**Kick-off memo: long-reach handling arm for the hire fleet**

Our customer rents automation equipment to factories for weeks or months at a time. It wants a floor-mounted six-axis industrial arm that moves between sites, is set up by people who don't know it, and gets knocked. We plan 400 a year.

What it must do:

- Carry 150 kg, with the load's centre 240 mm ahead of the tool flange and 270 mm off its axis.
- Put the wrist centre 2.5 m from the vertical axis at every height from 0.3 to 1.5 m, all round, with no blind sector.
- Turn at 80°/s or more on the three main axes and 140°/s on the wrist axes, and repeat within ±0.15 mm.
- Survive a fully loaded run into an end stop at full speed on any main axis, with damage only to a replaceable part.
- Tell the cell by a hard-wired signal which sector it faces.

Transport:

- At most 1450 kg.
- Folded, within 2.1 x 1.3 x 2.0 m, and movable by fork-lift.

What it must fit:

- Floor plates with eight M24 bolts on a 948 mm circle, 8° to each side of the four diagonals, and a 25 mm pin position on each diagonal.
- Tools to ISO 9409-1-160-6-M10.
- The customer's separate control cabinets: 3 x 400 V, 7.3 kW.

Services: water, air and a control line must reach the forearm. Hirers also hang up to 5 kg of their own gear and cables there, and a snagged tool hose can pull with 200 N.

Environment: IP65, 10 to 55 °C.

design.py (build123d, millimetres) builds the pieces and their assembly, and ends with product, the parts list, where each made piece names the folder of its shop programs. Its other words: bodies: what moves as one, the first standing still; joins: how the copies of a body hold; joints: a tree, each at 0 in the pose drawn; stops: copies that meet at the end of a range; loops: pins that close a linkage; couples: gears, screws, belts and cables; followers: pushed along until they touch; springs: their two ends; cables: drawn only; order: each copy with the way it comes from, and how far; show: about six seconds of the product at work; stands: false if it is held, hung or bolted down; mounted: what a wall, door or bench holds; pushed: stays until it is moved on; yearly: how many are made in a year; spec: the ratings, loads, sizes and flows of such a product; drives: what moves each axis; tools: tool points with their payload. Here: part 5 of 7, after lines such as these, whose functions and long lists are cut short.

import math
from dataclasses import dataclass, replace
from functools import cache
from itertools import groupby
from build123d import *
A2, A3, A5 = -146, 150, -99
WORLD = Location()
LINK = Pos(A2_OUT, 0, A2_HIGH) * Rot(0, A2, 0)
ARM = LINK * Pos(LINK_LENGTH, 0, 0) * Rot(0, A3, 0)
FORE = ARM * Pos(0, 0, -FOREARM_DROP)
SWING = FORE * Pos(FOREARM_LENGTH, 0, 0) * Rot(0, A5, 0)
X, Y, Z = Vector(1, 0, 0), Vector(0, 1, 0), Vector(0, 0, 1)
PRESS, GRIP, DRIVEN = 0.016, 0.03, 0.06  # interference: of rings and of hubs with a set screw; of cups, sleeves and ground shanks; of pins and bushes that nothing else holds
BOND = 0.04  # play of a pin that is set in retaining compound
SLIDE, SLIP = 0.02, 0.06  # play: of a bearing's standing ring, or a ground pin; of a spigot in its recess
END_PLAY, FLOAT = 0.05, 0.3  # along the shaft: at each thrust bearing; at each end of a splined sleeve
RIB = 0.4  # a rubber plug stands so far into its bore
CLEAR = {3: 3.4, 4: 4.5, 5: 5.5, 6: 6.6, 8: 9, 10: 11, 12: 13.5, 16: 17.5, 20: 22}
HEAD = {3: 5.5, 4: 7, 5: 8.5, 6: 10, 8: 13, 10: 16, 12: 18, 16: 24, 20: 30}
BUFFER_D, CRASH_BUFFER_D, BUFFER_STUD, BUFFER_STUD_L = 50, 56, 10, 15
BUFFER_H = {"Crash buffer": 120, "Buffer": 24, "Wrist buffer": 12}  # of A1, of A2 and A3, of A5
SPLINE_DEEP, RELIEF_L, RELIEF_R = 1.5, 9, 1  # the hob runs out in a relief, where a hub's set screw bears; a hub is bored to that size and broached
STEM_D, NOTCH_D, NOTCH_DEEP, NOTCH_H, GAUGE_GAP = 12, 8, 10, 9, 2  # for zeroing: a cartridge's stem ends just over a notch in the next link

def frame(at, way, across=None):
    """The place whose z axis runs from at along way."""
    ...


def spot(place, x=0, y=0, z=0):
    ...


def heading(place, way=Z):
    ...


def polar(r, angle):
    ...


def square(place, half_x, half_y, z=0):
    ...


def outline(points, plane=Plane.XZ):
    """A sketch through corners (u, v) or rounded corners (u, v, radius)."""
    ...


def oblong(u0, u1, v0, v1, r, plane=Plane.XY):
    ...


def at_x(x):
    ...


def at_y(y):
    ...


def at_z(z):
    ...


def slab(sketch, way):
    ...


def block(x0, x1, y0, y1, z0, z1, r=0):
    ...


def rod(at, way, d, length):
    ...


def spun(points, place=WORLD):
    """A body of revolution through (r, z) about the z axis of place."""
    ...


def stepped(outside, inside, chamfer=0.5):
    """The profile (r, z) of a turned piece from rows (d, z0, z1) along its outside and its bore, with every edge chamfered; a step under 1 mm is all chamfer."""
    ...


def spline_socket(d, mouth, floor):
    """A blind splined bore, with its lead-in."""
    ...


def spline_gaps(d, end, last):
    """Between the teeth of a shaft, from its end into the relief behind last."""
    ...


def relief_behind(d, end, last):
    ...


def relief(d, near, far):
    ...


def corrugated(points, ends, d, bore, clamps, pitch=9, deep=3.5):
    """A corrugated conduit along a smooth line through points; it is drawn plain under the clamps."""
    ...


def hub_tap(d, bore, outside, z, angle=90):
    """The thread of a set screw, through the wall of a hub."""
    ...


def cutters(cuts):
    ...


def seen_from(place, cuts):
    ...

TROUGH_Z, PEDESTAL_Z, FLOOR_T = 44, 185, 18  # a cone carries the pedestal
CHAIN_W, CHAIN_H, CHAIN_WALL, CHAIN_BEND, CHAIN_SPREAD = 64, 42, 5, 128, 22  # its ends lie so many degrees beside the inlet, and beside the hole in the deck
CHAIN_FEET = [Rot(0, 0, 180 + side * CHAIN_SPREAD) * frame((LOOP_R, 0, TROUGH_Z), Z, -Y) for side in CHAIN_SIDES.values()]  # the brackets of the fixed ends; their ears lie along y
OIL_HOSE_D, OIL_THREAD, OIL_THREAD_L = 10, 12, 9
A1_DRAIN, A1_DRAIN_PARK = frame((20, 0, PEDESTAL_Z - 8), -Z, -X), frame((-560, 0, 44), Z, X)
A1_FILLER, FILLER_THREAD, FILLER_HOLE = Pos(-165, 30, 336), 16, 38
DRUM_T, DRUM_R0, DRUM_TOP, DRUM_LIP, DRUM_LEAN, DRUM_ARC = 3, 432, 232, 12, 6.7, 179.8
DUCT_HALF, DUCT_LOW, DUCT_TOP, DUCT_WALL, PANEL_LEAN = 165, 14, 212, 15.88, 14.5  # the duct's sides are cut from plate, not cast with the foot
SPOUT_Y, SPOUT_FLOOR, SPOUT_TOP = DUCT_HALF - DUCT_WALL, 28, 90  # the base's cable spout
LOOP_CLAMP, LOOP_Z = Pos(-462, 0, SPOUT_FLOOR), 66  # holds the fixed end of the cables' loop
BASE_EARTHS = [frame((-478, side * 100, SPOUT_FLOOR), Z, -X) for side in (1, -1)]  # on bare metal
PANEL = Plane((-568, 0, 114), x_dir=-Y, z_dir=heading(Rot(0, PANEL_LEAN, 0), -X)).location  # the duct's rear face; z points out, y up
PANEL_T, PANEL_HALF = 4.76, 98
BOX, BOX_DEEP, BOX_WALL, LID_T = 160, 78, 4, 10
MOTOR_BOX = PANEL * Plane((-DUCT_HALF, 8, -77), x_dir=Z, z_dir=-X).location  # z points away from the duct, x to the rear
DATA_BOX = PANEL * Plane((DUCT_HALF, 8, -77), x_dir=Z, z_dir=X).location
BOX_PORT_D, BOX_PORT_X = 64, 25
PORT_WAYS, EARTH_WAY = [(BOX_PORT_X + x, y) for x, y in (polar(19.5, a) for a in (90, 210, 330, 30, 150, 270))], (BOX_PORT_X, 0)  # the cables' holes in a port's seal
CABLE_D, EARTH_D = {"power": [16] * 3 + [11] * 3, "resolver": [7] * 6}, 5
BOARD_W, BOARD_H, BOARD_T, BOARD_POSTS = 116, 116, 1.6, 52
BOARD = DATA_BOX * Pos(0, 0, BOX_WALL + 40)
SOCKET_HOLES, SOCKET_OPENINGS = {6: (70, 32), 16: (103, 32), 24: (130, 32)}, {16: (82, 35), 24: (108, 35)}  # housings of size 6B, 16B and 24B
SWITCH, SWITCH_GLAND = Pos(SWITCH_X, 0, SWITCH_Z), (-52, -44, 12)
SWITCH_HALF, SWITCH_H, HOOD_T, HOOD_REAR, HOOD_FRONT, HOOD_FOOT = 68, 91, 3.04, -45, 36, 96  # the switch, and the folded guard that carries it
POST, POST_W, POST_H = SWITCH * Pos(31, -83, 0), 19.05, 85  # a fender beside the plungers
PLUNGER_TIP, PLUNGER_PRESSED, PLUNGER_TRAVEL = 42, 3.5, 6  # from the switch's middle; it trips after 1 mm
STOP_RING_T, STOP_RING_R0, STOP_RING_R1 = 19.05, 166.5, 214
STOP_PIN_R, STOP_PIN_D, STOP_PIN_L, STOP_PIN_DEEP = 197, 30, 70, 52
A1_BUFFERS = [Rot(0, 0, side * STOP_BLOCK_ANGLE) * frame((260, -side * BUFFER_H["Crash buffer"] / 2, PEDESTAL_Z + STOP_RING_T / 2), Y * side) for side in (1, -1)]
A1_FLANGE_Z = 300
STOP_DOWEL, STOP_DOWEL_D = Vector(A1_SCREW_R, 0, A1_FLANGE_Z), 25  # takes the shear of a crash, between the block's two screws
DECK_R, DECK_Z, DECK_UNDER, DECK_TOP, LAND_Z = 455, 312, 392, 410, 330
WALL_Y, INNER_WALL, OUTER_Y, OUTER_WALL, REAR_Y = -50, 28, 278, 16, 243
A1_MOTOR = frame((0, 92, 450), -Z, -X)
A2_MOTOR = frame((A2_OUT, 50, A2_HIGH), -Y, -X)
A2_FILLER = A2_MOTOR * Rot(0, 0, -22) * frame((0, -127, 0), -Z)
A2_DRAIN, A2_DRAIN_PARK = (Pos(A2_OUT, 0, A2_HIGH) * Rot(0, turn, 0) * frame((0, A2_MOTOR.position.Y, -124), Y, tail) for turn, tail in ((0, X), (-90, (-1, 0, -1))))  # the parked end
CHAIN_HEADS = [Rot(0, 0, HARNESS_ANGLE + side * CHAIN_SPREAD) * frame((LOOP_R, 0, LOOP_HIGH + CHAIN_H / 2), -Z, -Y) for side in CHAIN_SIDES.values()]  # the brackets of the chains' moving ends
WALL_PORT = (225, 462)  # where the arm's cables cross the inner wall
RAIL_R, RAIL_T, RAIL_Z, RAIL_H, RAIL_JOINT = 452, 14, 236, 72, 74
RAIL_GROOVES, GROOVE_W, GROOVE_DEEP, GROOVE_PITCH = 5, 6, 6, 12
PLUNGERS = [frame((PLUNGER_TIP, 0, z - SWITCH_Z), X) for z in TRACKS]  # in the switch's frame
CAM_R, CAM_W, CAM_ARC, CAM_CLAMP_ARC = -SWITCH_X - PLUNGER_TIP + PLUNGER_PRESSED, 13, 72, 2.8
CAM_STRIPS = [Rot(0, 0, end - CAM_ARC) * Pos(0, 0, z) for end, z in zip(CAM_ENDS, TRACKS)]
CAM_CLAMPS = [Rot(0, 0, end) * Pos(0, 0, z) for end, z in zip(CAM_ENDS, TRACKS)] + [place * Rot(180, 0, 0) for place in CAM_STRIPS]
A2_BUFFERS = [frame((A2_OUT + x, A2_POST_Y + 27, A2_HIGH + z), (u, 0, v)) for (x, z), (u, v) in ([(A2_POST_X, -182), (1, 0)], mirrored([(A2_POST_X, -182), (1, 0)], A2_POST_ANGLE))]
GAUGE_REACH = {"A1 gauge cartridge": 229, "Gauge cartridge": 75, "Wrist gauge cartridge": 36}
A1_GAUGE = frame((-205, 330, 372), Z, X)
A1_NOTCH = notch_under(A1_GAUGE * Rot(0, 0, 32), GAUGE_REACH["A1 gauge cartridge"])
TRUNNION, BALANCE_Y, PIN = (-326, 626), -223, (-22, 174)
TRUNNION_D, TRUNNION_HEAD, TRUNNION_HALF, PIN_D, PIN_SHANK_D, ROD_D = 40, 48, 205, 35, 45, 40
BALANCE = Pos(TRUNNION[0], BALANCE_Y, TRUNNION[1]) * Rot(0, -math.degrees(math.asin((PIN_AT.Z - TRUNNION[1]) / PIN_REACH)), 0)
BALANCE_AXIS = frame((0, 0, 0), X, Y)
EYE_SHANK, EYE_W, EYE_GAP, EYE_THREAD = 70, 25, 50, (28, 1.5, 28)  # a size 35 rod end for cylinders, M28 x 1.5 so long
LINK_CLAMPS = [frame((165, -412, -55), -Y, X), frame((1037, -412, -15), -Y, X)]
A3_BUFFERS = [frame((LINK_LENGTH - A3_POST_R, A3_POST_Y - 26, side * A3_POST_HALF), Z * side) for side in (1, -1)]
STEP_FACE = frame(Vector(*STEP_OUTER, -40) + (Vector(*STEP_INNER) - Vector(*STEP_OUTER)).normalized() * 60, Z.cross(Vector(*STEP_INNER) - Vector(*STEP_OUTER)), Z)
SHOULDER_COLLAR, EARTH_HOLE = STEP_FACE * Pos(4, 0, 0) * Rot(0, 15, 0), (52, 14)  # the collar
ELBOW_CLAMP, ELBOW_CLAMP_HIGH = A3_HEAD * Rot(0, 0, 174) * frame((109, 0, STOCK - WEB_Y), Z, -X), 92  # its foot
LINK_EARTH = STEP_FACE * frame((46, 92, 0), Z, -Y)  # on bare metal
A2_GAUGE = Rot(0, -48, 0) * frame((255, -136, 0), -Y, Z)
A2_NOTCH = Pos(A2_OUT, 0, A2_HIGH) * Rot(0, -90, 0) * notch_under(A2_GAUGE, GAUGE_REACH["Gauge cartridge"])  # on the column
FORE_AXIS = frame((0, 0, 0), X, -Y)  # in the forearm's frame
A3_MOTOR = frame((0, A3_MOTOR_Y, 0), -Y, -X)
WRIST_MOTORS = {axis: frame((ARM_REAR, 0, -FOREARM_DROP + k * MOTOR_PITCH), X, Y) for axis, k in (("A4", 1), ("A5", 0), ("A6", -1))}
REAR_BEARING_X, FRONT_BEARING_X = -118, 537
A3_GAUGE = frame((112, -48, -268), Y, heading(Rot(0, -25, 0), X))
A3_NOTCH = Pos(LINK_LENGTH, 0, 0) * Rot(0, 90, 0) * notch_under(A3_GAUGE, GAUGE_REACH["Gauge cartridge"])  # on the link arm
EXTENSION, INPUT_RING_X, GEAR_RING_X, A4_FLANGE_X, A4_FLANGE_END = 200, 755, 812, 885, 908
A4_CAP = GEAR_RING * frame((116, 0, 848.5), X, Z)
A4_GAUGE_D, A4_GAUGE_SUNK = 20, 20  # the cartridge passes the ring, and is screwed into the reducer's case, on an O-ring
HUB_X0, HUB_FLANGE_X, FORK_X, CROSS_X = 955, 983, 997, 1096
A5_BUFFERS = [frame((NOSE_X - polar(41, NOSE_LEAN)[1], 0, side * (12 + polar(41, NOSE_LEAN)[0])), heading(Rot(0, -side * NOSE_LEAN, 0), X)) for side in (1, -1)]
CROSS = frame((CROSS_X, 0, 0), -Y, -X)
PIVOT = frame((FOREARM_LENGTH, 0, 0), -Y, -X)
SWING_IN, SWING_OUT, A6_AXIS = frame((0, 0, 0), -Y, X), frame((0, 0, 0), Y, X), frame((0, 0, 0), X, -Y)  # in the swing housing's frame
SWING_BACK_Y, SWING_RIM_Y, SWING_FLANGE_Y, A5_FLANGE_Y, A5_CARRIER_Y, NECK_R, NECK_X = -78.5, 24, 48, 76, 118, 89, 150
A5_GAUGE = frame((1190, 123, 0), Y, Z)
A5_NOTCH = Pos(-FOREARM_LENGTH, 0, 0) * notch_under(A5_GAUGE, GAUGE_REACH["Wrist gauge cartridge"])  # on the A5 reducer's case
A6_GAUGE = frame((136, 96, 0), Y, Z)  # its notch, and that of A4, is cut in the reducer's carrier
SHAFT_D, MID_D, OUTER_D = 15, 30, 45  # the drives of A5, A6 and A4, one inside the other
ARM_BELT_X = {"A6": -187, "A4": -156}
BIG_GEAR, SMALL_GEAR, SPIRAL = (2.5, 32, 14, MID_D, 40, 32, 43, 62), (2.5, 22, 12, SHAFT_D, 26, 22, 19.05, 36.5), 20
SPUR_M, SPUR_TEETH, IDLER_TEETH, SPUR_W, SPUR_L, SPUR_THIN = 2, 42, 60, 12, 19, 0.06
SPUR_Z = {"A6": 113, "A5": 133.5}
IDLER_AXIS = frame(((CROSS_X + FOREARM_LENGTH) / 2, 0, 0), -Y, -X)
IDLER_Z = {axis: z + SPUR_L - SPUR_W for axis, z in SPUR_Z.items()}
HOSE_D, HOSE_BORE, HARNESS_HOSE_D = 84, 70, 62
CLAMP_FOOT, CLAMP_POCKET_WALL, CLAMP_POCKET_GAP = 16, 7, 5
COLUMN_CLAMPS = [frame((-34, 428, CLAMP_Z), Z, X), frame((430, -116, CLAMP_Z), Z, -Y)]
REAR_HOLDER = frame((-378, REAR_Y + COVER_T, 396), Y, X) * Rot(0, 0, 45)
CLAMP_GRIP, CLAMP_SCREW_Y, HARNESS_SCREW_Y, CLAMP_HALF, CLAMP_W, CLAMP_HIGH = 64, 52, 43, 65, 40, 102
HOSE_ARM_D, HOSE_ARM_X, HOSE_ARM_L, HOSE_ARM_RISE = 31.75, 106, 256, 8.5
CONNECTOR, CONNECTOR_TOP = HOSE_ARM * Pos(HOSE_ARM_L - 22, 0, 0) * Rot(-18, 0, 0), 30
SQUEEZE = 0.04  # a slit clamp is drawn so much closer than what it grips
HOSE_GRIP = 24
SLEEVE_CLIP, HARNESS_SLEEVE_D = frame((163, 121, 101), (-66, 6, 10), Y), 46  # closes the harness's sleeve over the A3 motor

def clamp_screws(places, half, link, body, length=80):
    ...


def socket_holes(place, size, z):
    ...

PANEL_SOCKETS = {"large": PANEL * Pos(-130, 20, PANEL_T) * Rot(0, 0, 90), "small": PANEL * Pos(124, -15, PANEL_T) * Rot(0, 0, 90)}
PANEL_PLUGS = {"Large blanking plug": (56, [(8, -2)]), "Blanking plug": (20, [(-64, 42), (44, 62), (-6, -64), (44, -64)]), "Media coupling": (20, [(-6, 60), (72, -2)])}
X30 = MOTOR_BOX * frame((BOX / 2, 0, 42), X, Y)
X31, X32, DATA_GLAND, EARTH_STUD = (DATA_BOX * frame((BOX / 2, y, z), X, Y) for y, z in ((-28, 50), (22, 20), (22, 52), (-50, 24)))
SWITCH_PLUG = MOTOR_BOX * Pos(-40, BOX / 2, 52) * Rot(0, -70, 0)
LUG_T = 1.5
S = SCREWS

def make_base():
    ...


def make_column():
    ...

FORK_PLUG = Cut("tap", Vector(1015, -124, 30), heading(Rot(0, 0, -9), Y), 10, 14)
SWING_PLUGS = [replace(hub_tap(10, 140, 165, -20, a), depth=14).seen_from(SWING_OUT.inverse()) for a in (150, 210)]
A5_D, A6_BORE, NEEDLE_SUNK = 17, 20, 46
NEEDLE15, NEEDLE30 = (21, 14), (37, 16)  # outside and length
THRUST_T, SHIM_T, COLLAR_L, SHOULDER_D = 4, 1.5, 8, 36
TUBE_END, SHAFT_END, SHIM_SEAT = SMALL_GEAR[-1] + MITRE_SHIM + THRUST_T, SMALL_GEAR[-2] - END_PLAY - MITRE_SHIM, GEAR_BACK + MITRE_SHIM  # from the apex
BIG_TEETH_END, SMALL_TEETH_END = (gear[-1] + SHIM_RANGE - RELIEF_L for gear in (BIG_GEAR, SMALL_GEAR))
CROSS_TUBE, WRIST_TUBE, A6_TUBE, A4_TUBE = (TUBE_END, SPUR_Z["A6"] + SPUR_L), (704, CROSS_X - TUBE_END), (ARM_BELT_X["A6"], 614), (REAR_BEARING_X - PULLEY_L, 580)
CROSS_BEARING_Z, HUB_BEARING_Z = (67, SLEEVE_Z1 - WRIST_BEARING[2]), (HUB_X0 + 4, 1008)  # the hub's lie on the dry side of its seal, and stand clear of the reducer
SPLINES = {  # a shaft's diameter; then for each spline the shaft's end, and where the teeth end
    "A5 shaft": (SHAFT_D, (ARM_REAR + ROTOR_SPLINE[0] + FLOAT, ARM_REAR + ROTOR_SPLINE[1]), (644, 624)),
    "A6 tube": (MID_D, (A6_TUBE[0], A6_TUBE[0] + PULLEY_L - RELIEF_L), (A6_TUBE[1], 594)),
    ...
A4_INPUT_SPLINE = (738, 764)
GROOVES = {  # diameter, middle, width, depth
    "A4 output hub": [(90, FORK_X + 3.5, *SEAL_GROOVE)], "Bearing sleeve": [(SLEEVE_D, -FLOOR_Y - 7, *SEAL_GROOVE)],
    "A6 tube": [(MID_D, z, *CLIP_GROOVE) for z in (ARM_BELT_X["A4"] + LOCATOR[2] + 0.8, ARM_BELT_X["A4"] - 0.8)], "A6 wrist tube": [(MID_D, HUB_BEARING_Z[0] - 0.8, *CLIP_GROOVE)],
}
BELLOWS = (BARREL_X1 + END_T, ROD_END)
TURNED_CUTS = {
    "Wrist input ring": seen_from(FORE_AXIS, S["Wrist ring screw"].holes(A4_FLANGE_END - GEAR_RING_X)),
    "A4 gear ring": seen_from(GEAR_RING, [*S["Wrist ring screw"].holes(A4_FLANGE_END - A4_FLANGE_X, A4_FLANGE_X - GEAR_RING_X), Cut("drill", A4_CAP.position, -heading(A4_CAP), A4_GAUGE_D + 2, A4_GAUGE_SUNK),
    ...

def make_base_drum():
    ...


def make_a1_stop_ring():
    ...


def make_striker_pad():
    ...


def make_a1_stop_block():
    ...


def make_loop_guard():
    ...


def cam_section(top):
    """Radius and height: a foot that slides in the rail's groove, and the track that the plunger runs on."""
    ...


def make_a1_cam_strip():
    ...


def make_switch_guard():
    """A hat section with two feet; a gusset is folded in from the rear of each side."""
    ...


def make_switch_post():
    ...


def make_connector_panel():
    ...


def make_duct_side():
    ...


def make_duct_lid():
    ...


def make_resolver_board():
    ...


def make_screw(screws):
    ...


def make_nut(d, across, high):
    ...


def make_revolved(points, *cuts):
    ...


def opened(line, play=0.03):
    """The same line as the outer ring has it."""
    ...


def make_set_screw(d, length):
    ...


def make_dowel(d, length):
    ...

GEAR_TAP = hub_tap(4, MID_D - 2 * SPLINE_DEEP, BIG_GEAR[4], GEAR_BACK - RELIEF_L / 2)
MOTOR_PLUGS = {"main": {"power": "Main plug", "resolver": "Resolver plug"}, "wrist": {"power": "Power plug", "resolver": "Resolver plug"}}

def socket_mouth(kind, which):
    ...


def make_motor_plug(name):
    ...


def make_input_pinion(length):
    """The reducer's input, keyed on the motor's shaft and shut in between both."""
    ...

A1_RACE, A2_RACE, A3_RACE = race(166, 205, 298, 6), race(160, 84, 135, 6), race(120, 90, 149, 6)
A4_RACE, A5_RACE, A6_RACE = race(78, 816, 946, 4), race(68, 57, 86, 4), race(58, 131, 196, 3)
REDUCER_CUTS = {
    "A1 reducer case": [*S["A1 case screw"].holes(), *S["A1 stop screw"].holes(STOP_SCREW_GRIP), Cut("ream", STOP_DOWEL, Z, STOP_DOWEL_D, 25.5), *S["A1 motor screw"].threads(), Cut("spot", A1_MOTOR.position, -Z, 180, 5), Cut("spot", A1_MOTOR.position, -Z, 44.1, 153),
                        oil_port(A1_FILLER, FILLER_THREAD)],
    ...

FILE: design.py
REDUCERS = {
    "A1 reducer case": [*opened(A1_RACE), (0, 298.2), (0, 336), (215 - SLIP, 336), (215 - SLIP, LAND_Z), (256, LAND_Z), (256, A1_FLANGE_Z), (215, A1_FLANGE_Z), (215, 205)],
    "A1 reducer carrier": [(0, 177), (60 - SLIP, 177), (60 - SLIP, PEDESTAL_Z), (166, PEDESTAL_Z), *A1_RACE, (0, 298)],
    "A2 reducer case": [(190.3, 70), (190.3, 84), *opened(A2_RACE), (160.03, 137), (0, 137), (0, 146), (195 - SLIP, 146), (195 - SLIP, 93), (226, 93), (226, 70)],
    "A2 reducer carrier": [(22.05, -45), (90, -45), (90, -50), (145 - SLIP, -50), (145 - SLIP, 52), (198, 52), (198, 68), (190, 68), (190, 83.8), (160, 83.8), *A2_RACE, (22.05, 135)],
    "A3 reducer case": [(22.05, 75), (143 - SLIP, 75), (143 - SLIP, 125), (168, 125), (168, 136), (166.5, 137), (168, 138), (168, 149), *opened(A3_RACE)[::-1], (120.03, 88), (22.05, 88)],
    "A3 reducer carrier": [(0, 90), *A3_RACE, (120, 150), (146 - SLIP, 150), (146 - SLIP, 189), (0, 189)],
    "A4 reducer case": [(80, 807), (98 - SLIP, 807), (98 - SLIP, A4_FLANGE_X), (119, A4_FLANGE_X), (119, A4_FLANGE_END), (100, A4_FLANGE_END), (100, 946), *opened(A4_RACE)[::-1], (78.03, 812), (80, 812)],
    "A4 reducer carrier": [(22.55, 815), (78, 815), *A4_RACE, (78, 946.5), (97, 946.5), (97, 949), (100, 949), (100, 973), (82, 973), (82, HUB_X0), (18, HUB_X0), (18, 902.2), (26.2, 902.2), (26.2, 893.8), (22.55, 893.8)],
    "A4 reducer input": stepped([(OUTER_D - SLIP, A4_INPUT_SPLINE[0], A4_INPUT_SPLINE[1] + RELIEF_L), (OUTER_D, A4_INPUT_SPLINE[1] + RELIEF_L, 894), (52, 894, 902)], [(34, A4_INPUT_SPLINE[0], 902)]),
    "A5 reducer case": [(13.05, 45), (92 - SLIP, 45), (92 - SLIP, SWING_FLANGE_Y), (117, SWING_FLANGE_Y), (117, A5_FLANGE_Y), (98, A5_FLANGE_Y), (98, 86), *opened(A5_RACE)[::-1], (68.03, 56), (13.05, 56)],
    "A5 reducer carrier": [(17, 57), *A5_RACE, (68, 88), (70 - SLIP / 2, 88), (70 - SLIP / 2, A5_CARRIER_Y), (0, A5_CARRIER_Y), (0, 78.2), (17, 78.2)],
    "A5 reducer input": [(0, 46), (13, 46), (13, 56.2), (16.8, 56.2), (16.8, 78), (0, 78)],
    "A6 reducer case": [(18.05, 65), (26, 65), (26, 127), (68 - SLIP, 127), (68 - SLIP, NECK_X), (89, NECK_X), (89, 170), (76, 170), (76, 196), *opened(A6_RACE)[::-1], (58.03, 130), (21, 130), (21, 121.8), (18.05, 121.8)],
    "A6 reducer carrier": [(0, 131), *A6_RACE, (58 - SLIP, 200), (0, 200)],
    "A6 reducer input": stepped([(MID_D - SLIP, TUBE_END, SHIM_SEAT), (SHOULDER_D, SHIM_SEAT, 122), (41.6, 122, 130.8)], []),
}
INPUT_SPLINES = {"A4 reducer input": (OUTER_D, *A4_INPUT_SPLINE), "A6 reducer input": (MID_D, TUBE_END, BIG_TEETH_END)}
CARRIER_NOTCHES = {"A4 reducer carrier": FORE_AXIS.inverse() * A4_CAP * Pos(0, 0, -38), "A6 reducer carrier": A6_AXIS.inverse() * A6_GAUGE * Pos(0, 0, -38)}
OIL_PLUGS = {  # to fill and to drain, on rims that lie in the open; A5 and A6 share the oil of their chambers
    "A3 reducer case": [Rot(0, 0, a) * frame((168, 0, 137), X) for a in (96, 276)], "A4 reducer case": [frame((x, 0, 930), X * x) for x in (-100, 100)],
}


def notch(place):
    """The vee into which a gauge's pin drops; it lies along x."""
    return slab(outline([(0, -2), (3, 1), (-3, 1)], at_x(-7)), X * 14).moved(place)


def oil_plug(place):
    """What is cut away round a sunk plug, and its hexagon."""
    return [spun([(8.5, -2), (10, -2), (10, 1), (8.5, 1)], place), slab(outline([polar(4.6, 60 * k) for k in range(6)], at_z(-5)), Z * 6).moved(place)]


def make_reducer(name):
    with BuildPart() as part:
        revolve(outline(REDUCERS[name]), Axis.Z)
        if name == "A1 reducer case":  # the motor's flange, beside the axis
            add(block(-100, 100, A1_MOTOR.position.Y - 100, A1_MOTOR.position.Y + 100, 335, A1_MOTOR.position.Z, 30))
        if name in INPUT_SPLINES:
            add(relief(*relief_behind(*INPUT_SPLINES[name])), mode=Mode.SUBTRACT)
            add(spline_gaps(*INPUT_SPLINES[name]), mode=Mode.SUBTRACT)
        if name == "A5 reducer input":
            add(spline_socket(SHAFT_D, 46, FLOAT - SPLINES["Pivot shaft"][1][0]), mode=Mode.SUBTRACT)
        if name in CARRIER_NOTCHES:
            add(notch(CARRIER_NOTCHES[name] * Rot(0, 0, 90 * (name == "A6 reducer carrier"))), mode=Mode.SUBTRACT)
        if name in OIL_PLUGS:
            add([cutter for place in OIL_PLUGS[name] for cutter in oil_plug(place)], mode=Mode.SUBTRACT)
        if name in REDUCER_CUTS:
            add(cutters(REDUCER_CUTS[name]), mode=Mode.SUBTRACT)
    return part.part


EYE_BALL = frame((0, 0, 0), Y)  # the pin lies along y


def eye_ball(r, half):
    """The inner ring of a GE 35 bearing, or its seat."""
    rim = math.sqrt(r * r - half * half)
    arc = Edge.make_three_point_arc((rim, 0, -half), (r, 0, 0), (rim, 0, half))
    return Solid.revolve(Face(Wire([arc, *Wire.make_polygon([(rim, 0, half), (0, 0, half), (0, 0, -half), (rim, 0, -half)], close=False).edges()])), 360, Axis.Z).moved(EYE_BALL)


def make_rod_end():
    """Its slit shank is clamped on the rod's thread by two screws of its own."""
    d, _, length = EYE_THREAD
    with BuildPart() as eye:
        add([rod((0, -10.5, 0), Y, 78, 21), slab(outline([(-45, -20), (-20, -30), (-20, 30), (-45, 20)], at_y(-10.5)), Y * 21), rod((-EYE_SHANK, 0, 0), X, 40, 30)])
        add([part for z in (-24, 24) for part in (rod((-60, -10, z), Y, 18, 20), rod((-60, -19, z), Y, 15, 9))])
        add([eye_ball(23.53, 11), rod((-EYE_SHANK, 0, 0), X, d, length + 2)], mode=Mode.SUBTRACT)
    return eye.part


def make_rod_end_ring():
    with BuildPart() as ball:
        add(eye_ball(23.5, EYE_W / 2))
        add(rod((0, -EYE_W, 0), Y, PIN_D, 2 * EYE_W), mode=Mode.SUBTRACT)
    return ball.part


def make_bellows():
    (z0, z1), folds, r = BELLOWS, 7, ROD_D / 2
    step = (z1 - z0 - 29) / (2 * folds)
    crest = [(43 if k % 2 else 26, z0 + 17 + k * step) for k in range(1, 2 * folds)]
    return make_revolved([(33, z0), (33, z0 + 7), (32, z0 + 7), (32, z0 + 17), *crest, (r + 2, z1 - 12), (r + 2, z1 - 7), (r + 3, z1 - 7), (r + 3, z1),
                          (r - 0.3, z1), (r - 0.3, z1 - 12), *[(radius - 3, z) for radius, z in crest[::-1]], (29.7, z0 + 17), (29.7, z0)])


def make_buffer(name):
    high, (d, edge) = BUFFER_H[name], (CRASH_BUFFER_D, 0.5) if name == "Crash buffer" else (BUFFER_D, 3)
    return make_revolved([(0, -BUFFER_STUD_L), (BUFFER_STUD / 2, -BUFFER_STUD_L), (BUFFER_STUD / 2, 0), (d / 2, 0), (d / 2, high, edge), (0, high)])


DATA_BOX_THREADS = [(X31, 20, 1.5), (X32, 12, 1), (DATA_GLAND, 16, 1.5), (EARTH_STUD, 6, 1)]


def box_cuts(name):
    place = MOTOR_BOX if name == "Motor box" else DATA_BOX
    cuts = [*S[f"{name} screw"].holes(), *S[f"{name} lid screw"].threads()]
    return seen_from(place, cuts + (S["Motor socket screw"].threads(6) if name == "Motor box" else S["Board screw"].threads()))


def make_box(name):
    with BuildPart() as box:
        extrude(oblong(-BOX / 2, BOX / 2, -BOX / 2, BOX / 2, 5), BOX_DEEP, dir=Z)
        inside = BOX / 2 - BOX_WALL
        add(block(-inside, inside, -inside, inside, BOX_WALL, BOX_DEEP + 1, 3) - [rod(p, Z, 16, 100) for p in square(WORLD, 72, 72)], mode=Mode.SUBTRACT)
        add(rod((BOX_PORT_X, 0, -1), Z, BOX_PORT_D, 6), mode=Mode.SUBTRACT)
        if name == "Data box":
            add([rod(p, Z, 8, 41) for p in square(WORLD, BOARD_POSTS, BOARD_POSTS, BOX_WALL - 1)])
            add([rod((DATA_BOX.inverse() * place).position + X, -X, d, BOX_WALL + 2) for place, d, _ in DATA_BOX_THREADS], mode=Mode.SUBTRACT)
        else:
            add(block(*[side * size / 2 for size in SOCKET_OPENINGS[24] for side in (-1, 1)], -6, 1, 3).moved(MOTOR_BOX.inverse() * X30), mode=Mode.SUBTRACT)
        add(cutters(box_cuts(name)), mode=Mode.SUBTRACT)
    return box.part


def make_box_lid():
    with BuildPart() as lid:
        extrude(oblong(-BOX / 2, BOX / 2, -BOX / 2, BOX / 2, 5, at_z(BOX_DEEP)), LID_T, dir=Z)
        fillet(lid.faces().sort_by(Axis.Z)[-1].edges(), 2)
        add(block(-62, 62, -62, 62, BOX_DEEP - 1, BOX_DEEP + LID_T - 3, 4), mode=Mode.SUBTRACT)
        add([rod(p, -Z, 9, 7) for p in square(WORLD, 55, 71, BOX_DEEP + LID_T)], mode=Mode.SUBTRACT)  # knock-outs for wall screws
        add(cutters(seen_from(MOTOR_BOX, S["Motor box lid screw"].holes() + S["Motor box lid screw"].sinks(6, 10))), mode=Mode.SUBTRACT)
    return lid.part


def make_port_seal(which):
    """Slit to each of its holes, so that it takes cables with their plugs on."""
    r, low = BOX_PORT_D / 2, -DUCT_WALL
    ribs = [(r - 0.1 + RIB * tip, z + dz) for z in (low + 4, low + 10, BOX_WALL / 2) for tip, dz in ((0, -1.5), (1, -0.5), (1, 0.5), (0, 1.5))]
    with BuildPart() as seal:
        add(spun([(0, low), (r - 1, low), *ribs, (r - 0.1, BOX_WALL), (r + 3, BOX_WALL), (r + 3, BOX_WALL + 2), (0, BOX_WALL + 2)], Pos(BOX_PORT_X, 0, 0)))
        add([rod((*p, low - 1), Z, d, 30) for p, d in zip([*PORT_WAYS, EARTH_WAY], [*CABLE_D[which], EARTH_D])], mode=Mode.SUBTRACT)
    return seal.part


def make_grommet(d, bore, deep):
    r = d / 2
    return make_revolved([(bore / 2, -deep), (r - 1, -deep), (r + RIB, 3 - deep), (r + RIB, 0), (r + 4, 0), (r + 4, 3, 1.4), (bore / 2, 3, 1.4)])


def make_loop_clamp():
    high = S["Loop clamp screw"].grip
    with BuildPart() as clamp:
        extrude(oblong(-12, 12, -65, 65, 3), high, dir=Z)
        extrude(oblong(-47, 47, LOOP_Z - SPOUT_FLOOR - 23, LOOP_Z - SPOUT_FLOOR + 20, 8, at_x(-13)), 26, dir=X, mode=Mode.SUBTRACT)
        add(cutters(seen_from(LOOP_CLAMP, S["Loop clamp screw"].holes())), mode=Mode.SUBTRACT)
    return clamp.part


def make_chain_bracket():
    """The end link of a cable chain; the chain runs along x."""
    half = CHAIN_W / 2
    with BuildPart() as bracket:
        add([block(-18, 18, -half, half, 0, CHAIN_H, 3), block(-18, 18, 0, half + 18, 0, 6, 3)])
        extrude(oblong(CHAIN_WALL - half, half - CHAIN_WALL, CHAIN_WALL, CHAIN_H - CHAIN_WALL, 2, at_x(-19)), 38, dir=X, mode=Mode.SUBTRACT)
        add(cutters(seen_from(CHAIN_FEET[0], S["Chain foot screw"].holes()[:2])), mode=Mode.SUBTRACT)
    return bracket.part


BANJO_TAIL = frame((21, 0, 19), (1, 0, 1))  # where the hose enters


def make_banjo():
    """An eye with a slanted hose tail, under its hollow screw; it turns while the screw is loose."""
    with BuildPart() as banjo:
        revolve(outline([(0, -OIL_THREAD_L), (OIL_THREAD / 2, -OIL_THREAD_L), (OIL_THREAD / 2, 0), (10, 0), (10, 15), (0, 15)]), Axis.Z)
        extrude(outline([polar(8, 30 + 60 * k) for k in range(6)], at_z(15)), 6, dir=Z)
        add(rod(BANJO_TAIL.position, -heading(BANJO_TAIL), OIL_HOSE_D + 3, 19))
        add(rod(BANJO_TAIL.position, -heading(BANJO_TAIL), OIL_HOSE_D, 10), mode=Mode.SUBTRACT)
    return banjo.part


def make_filler(high):
    """A pipe of that height, shut by a cap with a hexagon socket."""
    with BuildPart() as filler:
        revolve(outline([(0, -OIL_THREAD_L), (FILLER_THREAD / 2, -OIL_THREAD_L), (FILLER_THREAD / 2, 0), (11, 0), (11, high - 12), (0, high - 12)]), Axis.Z)
        extrude(outline([polar(15.5, 60 * k) for k in range(6)], at_z(high - 12)), 12, dir=Z)
        extrude(outline([polar(5.8, 60 * k) for k in range(6)], at_z(high)), 7, dir=-Z, mode=Mode.SUBTRACT)
    return filler.part


def make_rating_plate():
    with BuildPart() as plate:
        extrude(oblong(-50, 50, -36, 36, 3), 0.8, dir=Z)
    return plate.part


def make_thread_plug():
    with BuildPart() as plug:
        revolve(outline([(0, -10), (7.2, -10), (8, -9.2), (8, 0), (11, 0), (11, 2.5, 1), (0, 2.5)]), Axis.Z)
        add(block(-7, 7, -0.8, 0.8, 1, 3), mode=Mode.SUBTRACT)
    return plug.part


def make_earth_lug():
    with BuildPart() as lug:
        add([block(-6, 10, -6, 6, 0, LUG_T, 5.9), rod((8, 0, 3.5), X, 7, 12)])
        add(rod((0, 0, -1), Z, 6.4, 4), mode=Mode.SUBTRACT)
    return lug.part


def make_cable_gland():
    with BuildPart() as gland:
        revolve(outline([(4, -8), (8, -8), (8, 0), (7.6, 3.5), (7.6, 5.5), (10.6, 5.5), (10.6, 25, 5), (4, 25)]), Axis.Z)
        with BuildSketch():
            RegularPolygon(9.5, 6, major_radius=False)
            Circle(4, mode=Mode.SUBTRACT)
        extrude(amount=3.5)
    return gland.part


def make_socket(size, hood=False):
    """A rectangular industrial socket with its locking levers; size 24 has six modules of three poles, size 16 an insert of 16. With hood, its upper half is plugged."""
    half, (long, wide) = SOCKET_HOLES[size][0] / 2, SOCKET_OPENINGS[size]
    with BuildPart() as socket:
        add([block(-half - 7, half + 7, -21.5, 21.5, 0, 5, 4), block(5 - half, half - 5, -19, 19, 4, 28, 5), block(1 - long / 2, long / 2 - 1, 0.5 - wide / 2, wide / 2 - 0.5, -18, 1, 3)])
        add([rod((x, -23, 16), Y, 7, 46) for x in (-half / 2, half / 2)])
        add(block(9 - half, half - 9, -16, 16, 22, 29, 3), mode=Mode.SUBTRACT)
        with Locations((0, 0, 22)):
            if size == 24:
                with GridLocations(14.6, 0, 7, 1):
                    Box(0.8, 32, 4, mode=Mode.SUBTRACT)
            with GridLocations(*((14.6, 9, 6, 3) if size == 24 else (8, 12, 8, 2))):
                Cylinder(2.8 if size == 24 else 2, 16, mode=Mode.SUBTRACT)
        if hood:
            add([block(-4, half - 4, -20, 20, 26, 62, 6), rod((half - 9, 0, 45), X, 20, 20.5)])
        elif size == 16:  # a blind gland
            add(spun(stepped([(16, 0, 14), (22, 14, 24), (18, 24, 32)], []), frame((6 - half, 0, 16.5), -X)))
        add([rod(p, Z, CLEAR[4], 7) for p in socket_holes(WORLD, size, -1)], mode=Mode.SUBTRACT)
    return socket.part


def make_tool_socket():
    """A tall housing, whose cable comes through a gland in its floor."""
    half = SOCKET_HOLES[6][0] / 2
    with BuildPart() as socket:
        add([block(-half - 5, half + 5, -21.5, 21.5, 0, 5, 4), block(5 - half, half - 5, -21, 21, 4, 54, 5), block(7 - half, half - 7, -19, 19, 53, 66, 4), rod((0, 0, 1), -Z, 22, 14)])
        add([rod((5 - half - 3, 0, 24), X, 26, 2 * half - 4), rod((5 - half - 5, 0, 48), X, 9, 2 * half)])  # blind entries, and the lever's pins
        add([block(10 - half, half - 10, -16, 16, 60, 67, 3), rod((0, 0, -14), Z, 10, 30), *[rod(p, Z, CLEAR[4], 7) for p in socket_holes(WORLD, 6, -1)]], mode=Mode.SUBTRACT)
        with Locations((0, 0, 60)):
            with GridLocations(6, 6, 6, 4):
                Cylinder(1.5, 12, mode=Mode.SUBTRACT)
    return socket.part


def make_switch_socket():
    with BuildPart() as socket:
        add([block(-46, -38, -35, 35, 13, 89, 1.5), slab(oblong(-17, 17, 19, 71, 5, at_x(-45)), -X * 30), rod((-64, -22, 45), Y, 7, 44)])
        add([slab(oblong(-13, 13, 24, 66, 3, at_x(-69)), -X * 10), *[rod((-70, y, z), X, 3.5, 8) for y in (-5, 5) for z in range(31, 60, 7)]], mode=Mode.SUBTRACT)
    return socket.part


def make_switch_plug():
    """It lies on its side; its lead leaves toward -z."""
    with BuildPart() as plug:
        add([block(-22, 22, 0, 34, -24, 24, 5), rod((0, 17, -23), -Z, 20, 19)])
        add([slab(oblong(-14, 14, -18, 18, 4, at_y(35)), -Y * 5), *[rod((x, 31, z), -Y, 3.5, 7) for x in (-5, 5) for z in range(-12, 13, 6)]], mode=Mode.SUBTRACT)
    return plug.part


def plunger_profile(play=0, travel=0):
    """The plunger at rest; with play and travel, the room that it has."""
    r = 4 + play
    return [(0, -24 - travel), (r + 1, -24 - travel), (r + 1, -20), (r, -20), *([(r, 0), (0, 0)] if play else [(r, -2.5), (1.5, 0), (0, 0)])]


def switch_cuts():
    return seen_from(SWITCH, S["Switch screw"].threads())


def make_limit_switch():
    with BuildPart() as switch:
        add([slab(oblong(-SWITCH_HALF, SWITCH_HALF, 0, SWITCH_H - 0.5, 6, at_x(-38)), X * 73), rod(SWITCH_GLAND, X, 14, 16)])
        add([spun(plunger_profile(0.03, PLUNGER_TRAVEL), place) for place in PLUNGERS], mode=Mode.SUBTRACT)
        add(cutters(switch_cuts()), mode=Mode.SUBTRACT)
    return switch.part


CAM_TAP = hub_tap(4, 2 * (RAIL_R - GROOVE_DEEP), 2 * CAM_R, 0, 0.8)


def make_cam_clamp():
    """It butts on a cam strip's end, and its ramp lifts the plunger; a set screw draws its foot against the groove's lips."""
    with BuildPart() as clamp:
        revolve(outline(cam_section(CAM_R)), Axis.Z, CAM_CLAMP_ARC)
        extrude(outline([polar(CAM_R + 2, CAM_CLAMP_ARC - 1.6), polar(CAM_R + 2, CAM_CLAMP_ARC + 0.2), polar(CAM_R - 7, CAM_CLAMP_ARC + 0.2)], at_z(-CAM_W)), 2 * CAM_W, dir=Z, mode=Mode.SUBTRACT)
        add(CAM_TAP.solid(), mode=Mode.SUBTRACT)
    return clamp.part


def make_gauge_cartridge(name):
    """The probe is screwed on in place of its cap, and pushes a pin out of the stem."""
    reach = GAUGE_REACH[name]
    with BuildPart() as gauge:
        add([block(-26, 26, -11, 11, 0, 8, 8), rod((0, 0, 7), Z, 20, 9), spun([(0, -reach), (2, -reach), (2, 1 - reach), (5, 1 - reach), ((STEM_D - SLIDE) / 2, 2 - reach), ((STEM_D - SLIDE) / 2, 1), (0, 1)])])
        add([rod((x, 0, -1), Z, CLEAR[5], 10) for x in (-17, 17)] + [block(-11, 11, -0.8, 0.8, 14, 17)], mode=Mode.SUBTRACT)
    return gauge.part


SLIM_GAUGE_TAP = seen_from(A4_CAP, S["A4 cap screw"].threads())


def make_slim_cartridge():
    """Screwed in flush, by its slot; its inner thread takes the probe, or the cap's screw."""
    reach, r = GAUGE_REACH["Wrist gauge cartridge"], STEM_D / 2
    with BuildPart() as gauge:
        revolve(outline([(0, -reach), (2, -reach), (2, 1 - reach), (r - 1, 1 - reach), (r, 2 - reach), (r, -A4_GAUGE_SUNK), (A4_GAUGE_D / 2, -A4_GAUGE_SUNK), (A4_GAUGE_D / 2, 0), (0, 0)]), Axis.Z)
        add([*cutters(SLIM_GAUGE_TAP), *[block(x, x + 6, -1.2, 1.2, -2.5, 1) for x in (-11, 5)]], mode=Mode.SUBTRACT)
    return gauge.part


def make_notch_pin():
    with BuildPart() as pin:
        revolve(outline(stepped([(NOTCH_D - BOND, -NOTCH_DEEP, 0), (STEM_D, 0, NOTCH_H)], [])), Axis.Z)
        add(notch(Pos(0, 0, NOTCH_H) * Rot(0, 0, 90)), mode=Mode.SUBTRACT)
    return pin.part


def clamp_cuts(half):
    screws = clamp_screws([WORLD], half, WORLD, "")
    return screws.holes() + screws.sinks(CLAMP_HIGH - CLAMP_GRIP + 4, HEAD[8] + 1)


def make_conduit_clamp():
    """A block over a conduit that runs along x; its screws are sunk."""
    r = HOSE_D / 2
    with BuildPart() as clamp:
        extrude(outline([(-CLAMP_HALF, 0), (CLAMP_HALF, 0), (CLAMP_HALF, CLAMP_HIGH, 46), (-CLAMP_HALF, CLAMP_HIGH, 46)], at_x(-CLAMP_W / 2)), CLAMP_W, dir=X)
        extrude(outline([(-r, -1), (r, -1), (r, HOSE_D, r), (-r, HOSE_D, r)], at_x(-CLAMP_W)), 2 * CLAMP_W, dir=X, mode=Mode.SUBTRACT)
        add(cutters(clamp_cuts(CLAMP_SCREW_Y)), mode=Mode.SUBTRACT)
    return clamp.part


def make_harness_clamp():
    """A split block, drawn shut, that holds the harness's conduit level with its way through the wall."""
    half, middle = HARNESS_SCREW_Y + 12, WALL_PORT[1] - DECK_TOP
    with BuildPart() as clamp:
        extrude(outline([(-half, 0), (half, 0), (half, CLAMP_HIGH, 40), (-half, CLAMP_HIGH, 40)], at_x(-24)), 48, dir=X)
        add([rod((-25, 0, middle), X, HARNESS_HOSE_D + 2, 50), *cutters(clamp_cuts(HARNESS_SCREW_Y))], mode=Mode.SUBTRACT)
    return clamp.part


def clamp_foot_cuts():
    return [c for c in seen_from(COLUMN_CLAMPS[0], [*S["Column clamp screw"].threads(CLAMP_FOOT + 1), *S["Clamp foot screw"].sinks(8), *S["Clamp foot screw"].holes()]) if c.at.length < 100]


def make_clamp_foot():
    with BuildPart() as foot:
        extrude(oblong(-CLAMP_W / 2, CLAMP_W / 2, -CLAMP_HALF, CLAMP_HALF, 4), CLAMP_FOOT, dir=-Z)
        add(cutters(clamp_foot_cuts()), mode=Mode.SUBTRACT)
    return foot.part


def make_conduit_holder(d, ears):
    with BuildPart() as holder:
        add([rod((0, 0, 0), Z, d + 20, 38), block(-ears - 9, ears + 9, -10, 10, 0, 8, 9)])
        add([rod((0, 0, 8), Z, d, 40), rod((0, 0, -1), Z, d - 12, 40), *[rod((x, 0, -1), Z, CLEAR[6], 10) for x in (-ears, ears)]], mode=Mode.SUBTRACT)
    return holder.part


def make_shoulder_holder():
    """A split plate with a slanted collar: its ribs catch in the conduit's grooves, and a cushion behind them grips the cables."""
    collar, d = STEP_FACE.inverse() * SHOULDER_COLLAR, HARNESS_HOSE_D + 2
    with BuildPart() as holder:
        add(rod((0, 0, -14), Z, d + 16, 56).moved(collar) & block(-80, 80, -60, 60, 0, 80))
        extrude(oblong(-74, 76, -50, 50, 10), 6, dir=Z)
        add([rod((0, 0, 14), Z, d, 40).moved(collar), rod((0, 0, -14), Z, d - 12, 40).moved(collar), rod((*EARTH_HOLE, -1), Z, EARTH_D, 8)], mode=Mode.SUBTRACT)
        add(cutters(seen_from(STEP_FACE, S["Shoulder holder screw"].holes())), mode=Mode.SUBTRACT)
    return holder.part


def make_elbow_clamp():
    """The like collar on a pedestal; the conduit leaves along x."""
    d, middle = HARNESS_HOSE_D + 2, Vector(0, 0, ELBOW_CLAMP_HIGH)
    with BuildPart() as clamp:
        add([rod(middle - X * 15, X, d + 26, 30), block(-14, 14, -21, 21, 0, ELBOW_CLAMP_HIGH, 4), block(-15, 35, -22, 22, 0, 8, 6)])
        add([rod(middle - X * 9, X, d, 30), rod(middle - X * 16, X, d - 12, 30), *cutters(seen_from(ELBOW_CLAMP, S["Elbow clamp screw"].holes()))], mode=Mode.SUBTRACT)
    return clamp.part


def on_clamp(place, x=0, d=HOSE_D):
    return spot(place, x, 0, d / 2)


def straight_in(clamp):
    return [on_clamp(clamp, x) for x in (-22, -11, 0, 11, 22)]


COLUMN_HOSE = [*[spot(REAR_HOLDER, 0, 0, z) for z in (8, 19, 30, 41, 50)], (-358, 372, 388), (-290, 434, 386), (-165, 438, 400), *straight_in(COLUMN_CLAMPS[0]),
               (150, 422, 399), (288, 376, 391), (386, 280, 391), (428, 140, 392), (437, 10, 402), (435, -40, 408), *straight_in(COLUMN_CLAMPS[1])]
LINK_HOSE = [*straight_in(LINK_CLAMPS[0]), (325, -455, -31), (492, -457, 10), (695, -456, 30), (871, -455, 13), *straight_in(LINK_CLAMPS[1])]


def make_conduit(points, ends, clamps):
    with BuildPart() as conduit:
        add(corrugated(points, ends, HOSE_D - 0.2, HOSE_BORE, [on_clamp(p) for p in clamps]), clean=False)
    return conduit.part


def make_tube_connector():
    with BuildPart() as connector:
        add([block(-22, 22, -24, 24, -23, 22, 6), block(-22, 22, -38, 38, 18, CONNECTOR_TOP, 5), block(-10, 10, -12.5, 12.5, -39, -22)])
        add([rod((-23, 0, 0), X, HOSE_ARM_D - SQUEEZE, 46), block(-23, 23, -1, 1, -40, 0), *cutters(connector_cuts())], mode=Mode.SUBTRACT)
    return connector.part


def connector_cuts():
    return seen_from(CONNECTOR, [*S["Hose plate screw"].threads(13), *S["Connector screw"].holes(depth=11), *S["Connector screw"].threads(12)])


def make_air_coupling():
    """A push-in socket for the hose, screwed through the side bracket's tab."""
    return make_revolved(stepped([(19, 0, HOSE_GRIP), (22, HOSE_GRIP, 42), (26, 42, 52), (16, 52, 66)], [(14, 0, HOSE_GRIP + 8), (9, HOSE_GRIP + 8, 66)], 1))


def make_water_coupling():
    """The hose is held in its tail by a band with a screw."""
    with BuildPart() as coupling:
        revolve(outline(stepped([(23, 0, 4), (26, 4, 16), (23, 16, HOSE_GRIP + 10), (27, HOSE_GRIP + 10, 58), (22, 58, 78), (17, 78, 96)], [(18, 0, HOSE_GRIP + 8), (12, HOSE_GRIP + 8, 96)], 1)), Axis.Z)
        add(rod((-13, 15, 10), X, 10, 26))
    return coupling.part


def make_sleeve_clip():
    """A band with its screw, and its free tail."""
    r = HARNESS_SLEEVE_D / 2
    with BuildPart() as clip:
        add([rod((0, 0, -6), Z, 2 * r + 2, 12), block(r, r + 9, -10, 10, -7, 7, 3), rod((r + 5, 9, 0), Y, 8, 7), block(r, r + 1, -32, 0, -6, 6)])
        add(rod((0, 0, -8), Z, 2 * r, 16), mode=Mode.SUBTRACT)
    return clip.part


def make_blanking_plug(d, rim):
    """Four legs, whose barbs snap behind the panel."""
    r, t = d / 2 - 0.1, PANEL_T
    with BuildPart() as plug:
        revolve(outline([(0, 1.2), (r - 1.2, 1.2), (r - 1.2, -t - 3.5), (r - 0.5, -t - 3.5), (r + 0.6, -t - 0.8), (r + 0.6, -t - 0.3), (r, -t - 0.3), (r, 0), (rim / 2, 0), (rim / 2, 3, 1.5), (0, 3)]), Axis.Z)
        add([block(-d, d, -0.15 * d, 0.15 * d, -t - 4, 0).rotate(Axis.Z, a) for a in (0, 90)], mode=Mode.SUBTRACT)
    return plug.part


def make_plug(d, rim, high, deep):
    r = d / 2 - 0.1
    ribs = [(r + RIB * tip, z + dz) for z in (-0.72 * deep, -0.36 * deep) for tip, dz in ((0, -1.2), (1, -0.2), (1, 0.4), (0, 0.8))]
    return make_revolved([(0, -deep), (r - 0.5, -deep), *ribs, (r, 0), (rim / 2, 0), (rim / 2, high, high / 2), (0, high)])


# ================================================================ where the rotating parts lie

DRIVE = FORE * FORE_AXIS
PHASES = {"A6": 180 / BIG_GEAR[1], "A5": 180 / SMALL_GEAR[1]}  # a gap meets the mate's tooth
A6_CROSS, A5_CROSS, A6_PIVOT, A5_PIVOT = (FORE * place * Rot(0, 0, phase) for place in (CROSS, PIVOT) for phase in PHASES.values())
A6_OUTPUT = SWING * A6_AXIS
A6_INPUT = A6_OUTPUT * Rot(0, 0, -A5)
APEX = DRIVE * Pos(0, 0, CROSS_X) * Rot(180, 0, 0)

IDLERS = [FORE * IDLER_AXIS * Rot(0, 0, (180 - SPUR_TEETH * phase) / IDLER_TEETH) * Pos(0, 0, IDLER_Z[axis]) for axis, phase in PHASES.items()]
MAIN_MOTORS = [A1_MOTOR, A2_MOTOR, ARM * A3_MOTOR]
ARM_MOTORS = [ARM * m for m in WRIST_MOTORS.values()]
CYLINDER = BALANCE * BALANCE_AXIS


def along(place, *levels):
    return [place * Pos(0, 0, z) for z in levels]


BEARINGS_30, HUB_BEARINGS = along(A6_CROSS, *CROSS_BEARING_Z) + along(A6_PIVOT, *CROSS_BEARING_Z), along(DRIVE, *HUB_BEARING_Z)
SLEEVES, PIVOT_SEAT = [FORE * CROSS, FORE * PIVOT], SWING * frame((0, SWING_BACK_Y, 0), Y)
BEARINGS_45 = along(DRIVE, REAR_BEARING_X, FRONT_BEARING_X)
NEEDLES_15 = [p for place, (z0, z1), sunk in ((DRIVE, A6_TUBE, NEEDLE_SUNK), (DRIVE, WRIST_TUBE, 0), (A6_CROSS, CROSS_TUBE, 0), (A6_PIVOT, CROSS_TUBE, 0)) for p in along(place, z0 + sunk, z1 - sunk - NEEDLE15[1])]
NEEDLES_30 = along(DRIVE, A4_TUBE[0], A4_TUBE[1] - NEEDLE30[1])
THRUSTS = along(DRIVE, WRIST_TUBE[1]) + along(A6_CROSS, CROSS_TUBE[0] - THRUST_T + END_PLAY)  # behind A5's mitre gears
SHIMS = along(DRIVE, WRIST_TUBE[0] - SHIM_T + END_PLAY) + along(A6_CROSS, CROSS_TUBE[1]) + along(A6_PIVOT, CROSS_TUBE[0] - SHIM_T + END_PLAY, CROSS_TUBE[1])
CIRCLIPS = along(DRIVE, *[z for name in ("A6 tube", "A6 wrist tube") for _, z, _, _ in GROOVES[name]])
COLLARS, COLLAR_TAP = along(DRIVE, WRIST_TUBE[0] - SHIM_T - COLLAR_L) + along(A5_PIVOT, CROSS_TUBE[0] - SHIM_T - COLLAR_L), hub_tap(4, SHAFT_D, 25, COLLAR_L / 2)
PULLEYS = {f"{axis} tube pulley": DRIVE * Pos(0, 0, ARM_BELT_X[axis]) for axis in ("A4", "A6")}
BIG_GEARS = [APEX, A6_CROSS, A6_PIVOT, A6_INPUT]  # left and right hands in turn
SPUR_GEARS = {"A6": along(A6_CROSS, SPUR_Z["A6"]) + along(A6_PIVOT, SPUR_Z["A6"]), "A5": along(A5_CROSS, SPUR_Z["A5"]) + along(A5_PIVOT, SPUR_Z["A5"])}
SHAFT_ENDS = [place * frame((0, 0, end), Z * (end - last)) for place, name, k in ((DRIVE, "A5 wrist shaft", 2), (A5_CROSS, "Cross shaft", 1), (A5_CROSS, "Cross shaft", 2), (A5_PIVOT, "Pivot shaft", 2))
              for end, last in [SPLINES[name][k]]]
SET_SCREWS = {  # thread and length; then for each its hub's place, the tapped hole and its body
    "Gear set screw": (4, 5, [*zip(BIG_GEARS, [GEAR_TAP] * 4, ("A6 drive", "A6 cross", "A6 pivot", "A6 input")), *zip(SPUR_GEARS["A6"], TURNED_CUTS["A6 spur gear"] * 2, ("A6 cross", "A6 pivot")),
                              *zip(COLLARS, [COLLAR_TAP] * 2, ("A5 drive", "A5 input"))]),
    "Pulley set screw": (5, 10, [(place, TURNED_CUTS[name][0], f"{name[:2]} drive") for name, place in PULLEYS.items()]),
    "Cam set screw": (4, 12, [(place, CAM_TAP, "column") for place in CAM_CLAMPS]),
    "Oil plug": (10, 10, [(FORE, FORK_PLUG, "fork"), *[(SWING, plug, "swing") for plug in SWING_PLUGS]]),
}
BUFFERS = {"Crash buffer": A1_BUFFERS, "Buffer": A2_BUFFERS + [LINK * p for p in A3_BUFFERS], "Wrist buffer": [FORE * p for p in A5_BUFFERS]}
TRUNNIONS = [frame((TRUNNION[0], BALANCE_Y + side * TRUNNION_HALF, TRUNNION[1]), Y * -side) for side in (1, -1)]
PIN_AXIS = LINK * frame((PIN[0], 0, PIN[1]), Y)
GAUGES = {"A1 gauge cartridge": [A1_GAUGE], "Gauge cartridge": [LINK * A2_GAUGE, ARM * A3_GAUGE], "Wrist gauge cartridge": [FORE * A5_GAUGE, SWING * A6_GAUGE]}
BANJOS = [A1_DRAIN, A1_DRAIN_PARK, A2_DRAIN, A2_DRAIN_PARK]
NOTCHES = [A1_NOTCH, A2_NOTCH, LINK * A3_NOTCH, SWING * A5_NOTCH]


def fastened(name):
    screw = make_screw(S[name])
    return [place * screw for place in S[name].places()]


def set_screws(name):
    d, length, seats = SET_SCREWS[name]
    screw = make_set_screw(d, length)
    return [place * frame(tap.at + tap.way * (tap.depth - 1 - length), -tap.way) * screw for place, tap, _ in seats]


def each(places, piece):
    return [place * piece for place in places]


def motor_plug(k, which):
    """The name of that plug on motor k, and its place."""
    kind = "main" if k <= len(MAIN_MOTORS) else "wrist"
    return MOTOR_PLUGS[kind][which], (MAIN_MOTORS + ARM_MOTORS)[k - 1] * socket_mouth(kind, which)


def plugs_on_motors(name):
    return each([place for k in range(1, 7) for which in CABLE_D for plug, place in [motor_plug(k, which)] if plug == name], make_motor_plug(name))


def on_panel(name):
    return [PANEL * Pos(x, y, PANEL_T) for x, y in PANEL_PLUGS[name][1]]


if __name__ == "__main__":
    assembly = Compound(children=[
        make_base(),  # Base-1
        *each([Rot(0, 0, half + (180 - DRUM_ARC) / 2) for half in (0, 180)], make_base_drum()),  # Base drum
        Pos(STOP_PIN_R, 0, PEDESTAL_Z - STOP_PIN_DEEP) * make_revolved(stepped([(STOP_PIN_D + PRESS, 0, STOP_PIN_L)], [], 1.5)),  # A1 stop pin-1
        make_a1_stop_ring(),  # A1 stop ring-1
        *each([Pos(0, 0, side * STOP_RING_T) for side in (1, -1)], make_striker_pad()),  # Striker pad
        *each(S["Striker screw"].places(S["Striker screw"].grip + 18), make_nut(20, 30, 18)),  # Striker nut
        make_a1_stop_block(),  # A1 stop block-1
        Pos(STOP_DOWEL) * make_dowel(STOP_DOWEL_D, 50),  # Stop dowel-1
        *each(BUFFERS["Crash buffer"], make_buffer("Crash buffer")),  # Crash buffer
        make_loop_guard(),  # Loop guard-1
        *each(CHAIN_FEET + CHAIN_HEADS, make_chain_bracket()),  # Chain bracket
        *each(BANJOS, make_banjo()),  # Oil hose coupling
        A1_FILLER * make_filler(114),  # A1 oil filler-1
        A2_FILLER * make_filler(30),  # A2 oil filler-1
        PANEL * make_connector_panel(),  # Connector panel-1
        *each([WORLD, Pos(0, -SPOUT_Y - DUCT_HALF, 0)], make_duct_side()),  # Duct side
        make_duct_lid(),  # Duct lid-1
        SWITCH * make_limit_switch(),  # A1 limit switch-1
        SWITCH * make_switch_socket(),  # A1 limit switch socket-1
        *each([SWITCH * place for place in PLUNGERS], make_revolved(plunger_profile())),  # A1 limit switch plunger
        SWITCH * make_switch_guard(),  # Switch guard-1
        POST * make_switch_post(),  # Switch post-1
        *each(CAM_STRIPS, make_a1_cam_strip()),  # A1 cam strip
        *each(CAM_CLAMPS, make_cam_clamp()),  # Cam clamp
        SWITCH_PLUG * make_switch_plug(),  # Switch plug-1
        MOTOR_BOX * make_box("Motor box"),  # Motor box-1
        DATA_BOX * make_box("Data box"),  # Data box-1
        *each([MOTOR_BOX, DATA_BOX], make_box_lid()),  # Box lid
        BOARD * make_resolver_board(),  # Resolver board-1
        X30 * make_socket(24),  # Motor socket X30-1
        X31 * make_revolved([(0, -12), (10, -12), (10, 0), (17, 0), (17, 5), (13.5, 5), (13.5, 26), (11, 26), (11, 18), (0, 18)]),  # Data socket X31-1
        X32 * make_revolved([(0, -8), (6, -8), (6, 0), (8.5, 0), (8.5, 3), (7, 3), (7, 14, 1), (0, 14)]),  # Probe socket X32-1
        DATA_GLAND * make_cable_gland(),  # Cable gland-1
        EARTH_STUD * make_revolved(stepped([(6, -8, 0), (12, 0, 11), (6, 11, 20)], [])),  # Earth stud-1
        MOTOR_BOX * make_port_seal("power"),  # Power port seal-1
        DATA_BOX * make_port_seal("resolver"),  # Signal port seal-1
        LOOP_CLAMP * make_loop_clamp(),  # Loop clamp-1
        *each(BASE_EARTHS + [LINK * LINK_EARTH], make_earth_lug()),  # Earth lug
        frame((WALL_PORT[0], WALL_Y, WALL_PORT[1]), -Y) * make_grommet(HARNESS_HOSE_D + 6, 50, INNER_WALL),  # Wall grommet-1
        PANEL_SOCKETS["large"] * make_socket(16),  # Panel socket-1
        PANEL_SOCKETS["small"] * make_socket(16, hood=True),  # Plugged socket-1
        *each(on_panel("Large blanking plug"), make_blanking_plug(56, 68)),  # Large blanking plug
        *each(on_panel("Blanking plug"), make_blanking_plug(20, 28)),  # Blanking plug
        *each(on_panel("Media coupling"), make_revolved(stepped([(20, -16, 0), (28, 0, 8), (22, 8, 30)], [(12, -16, 30)]))),  # Media coupling
        *each([p * Pos(0, 0, -PANEL_T - 10) for p in on_panel("Media coupling")], make_nut(20, 30, 10)),  # Coupling nut
        make_reducer("A1 reducer carrier"),  # A1 reducer carrier-1
        make_reducer("A1 reducer case"),  # A1 reducer case-1
        A1_MOTOR * make_input_pinion(151.5),  # A1 reducer pinion-1
        make_column(),  # Column-1
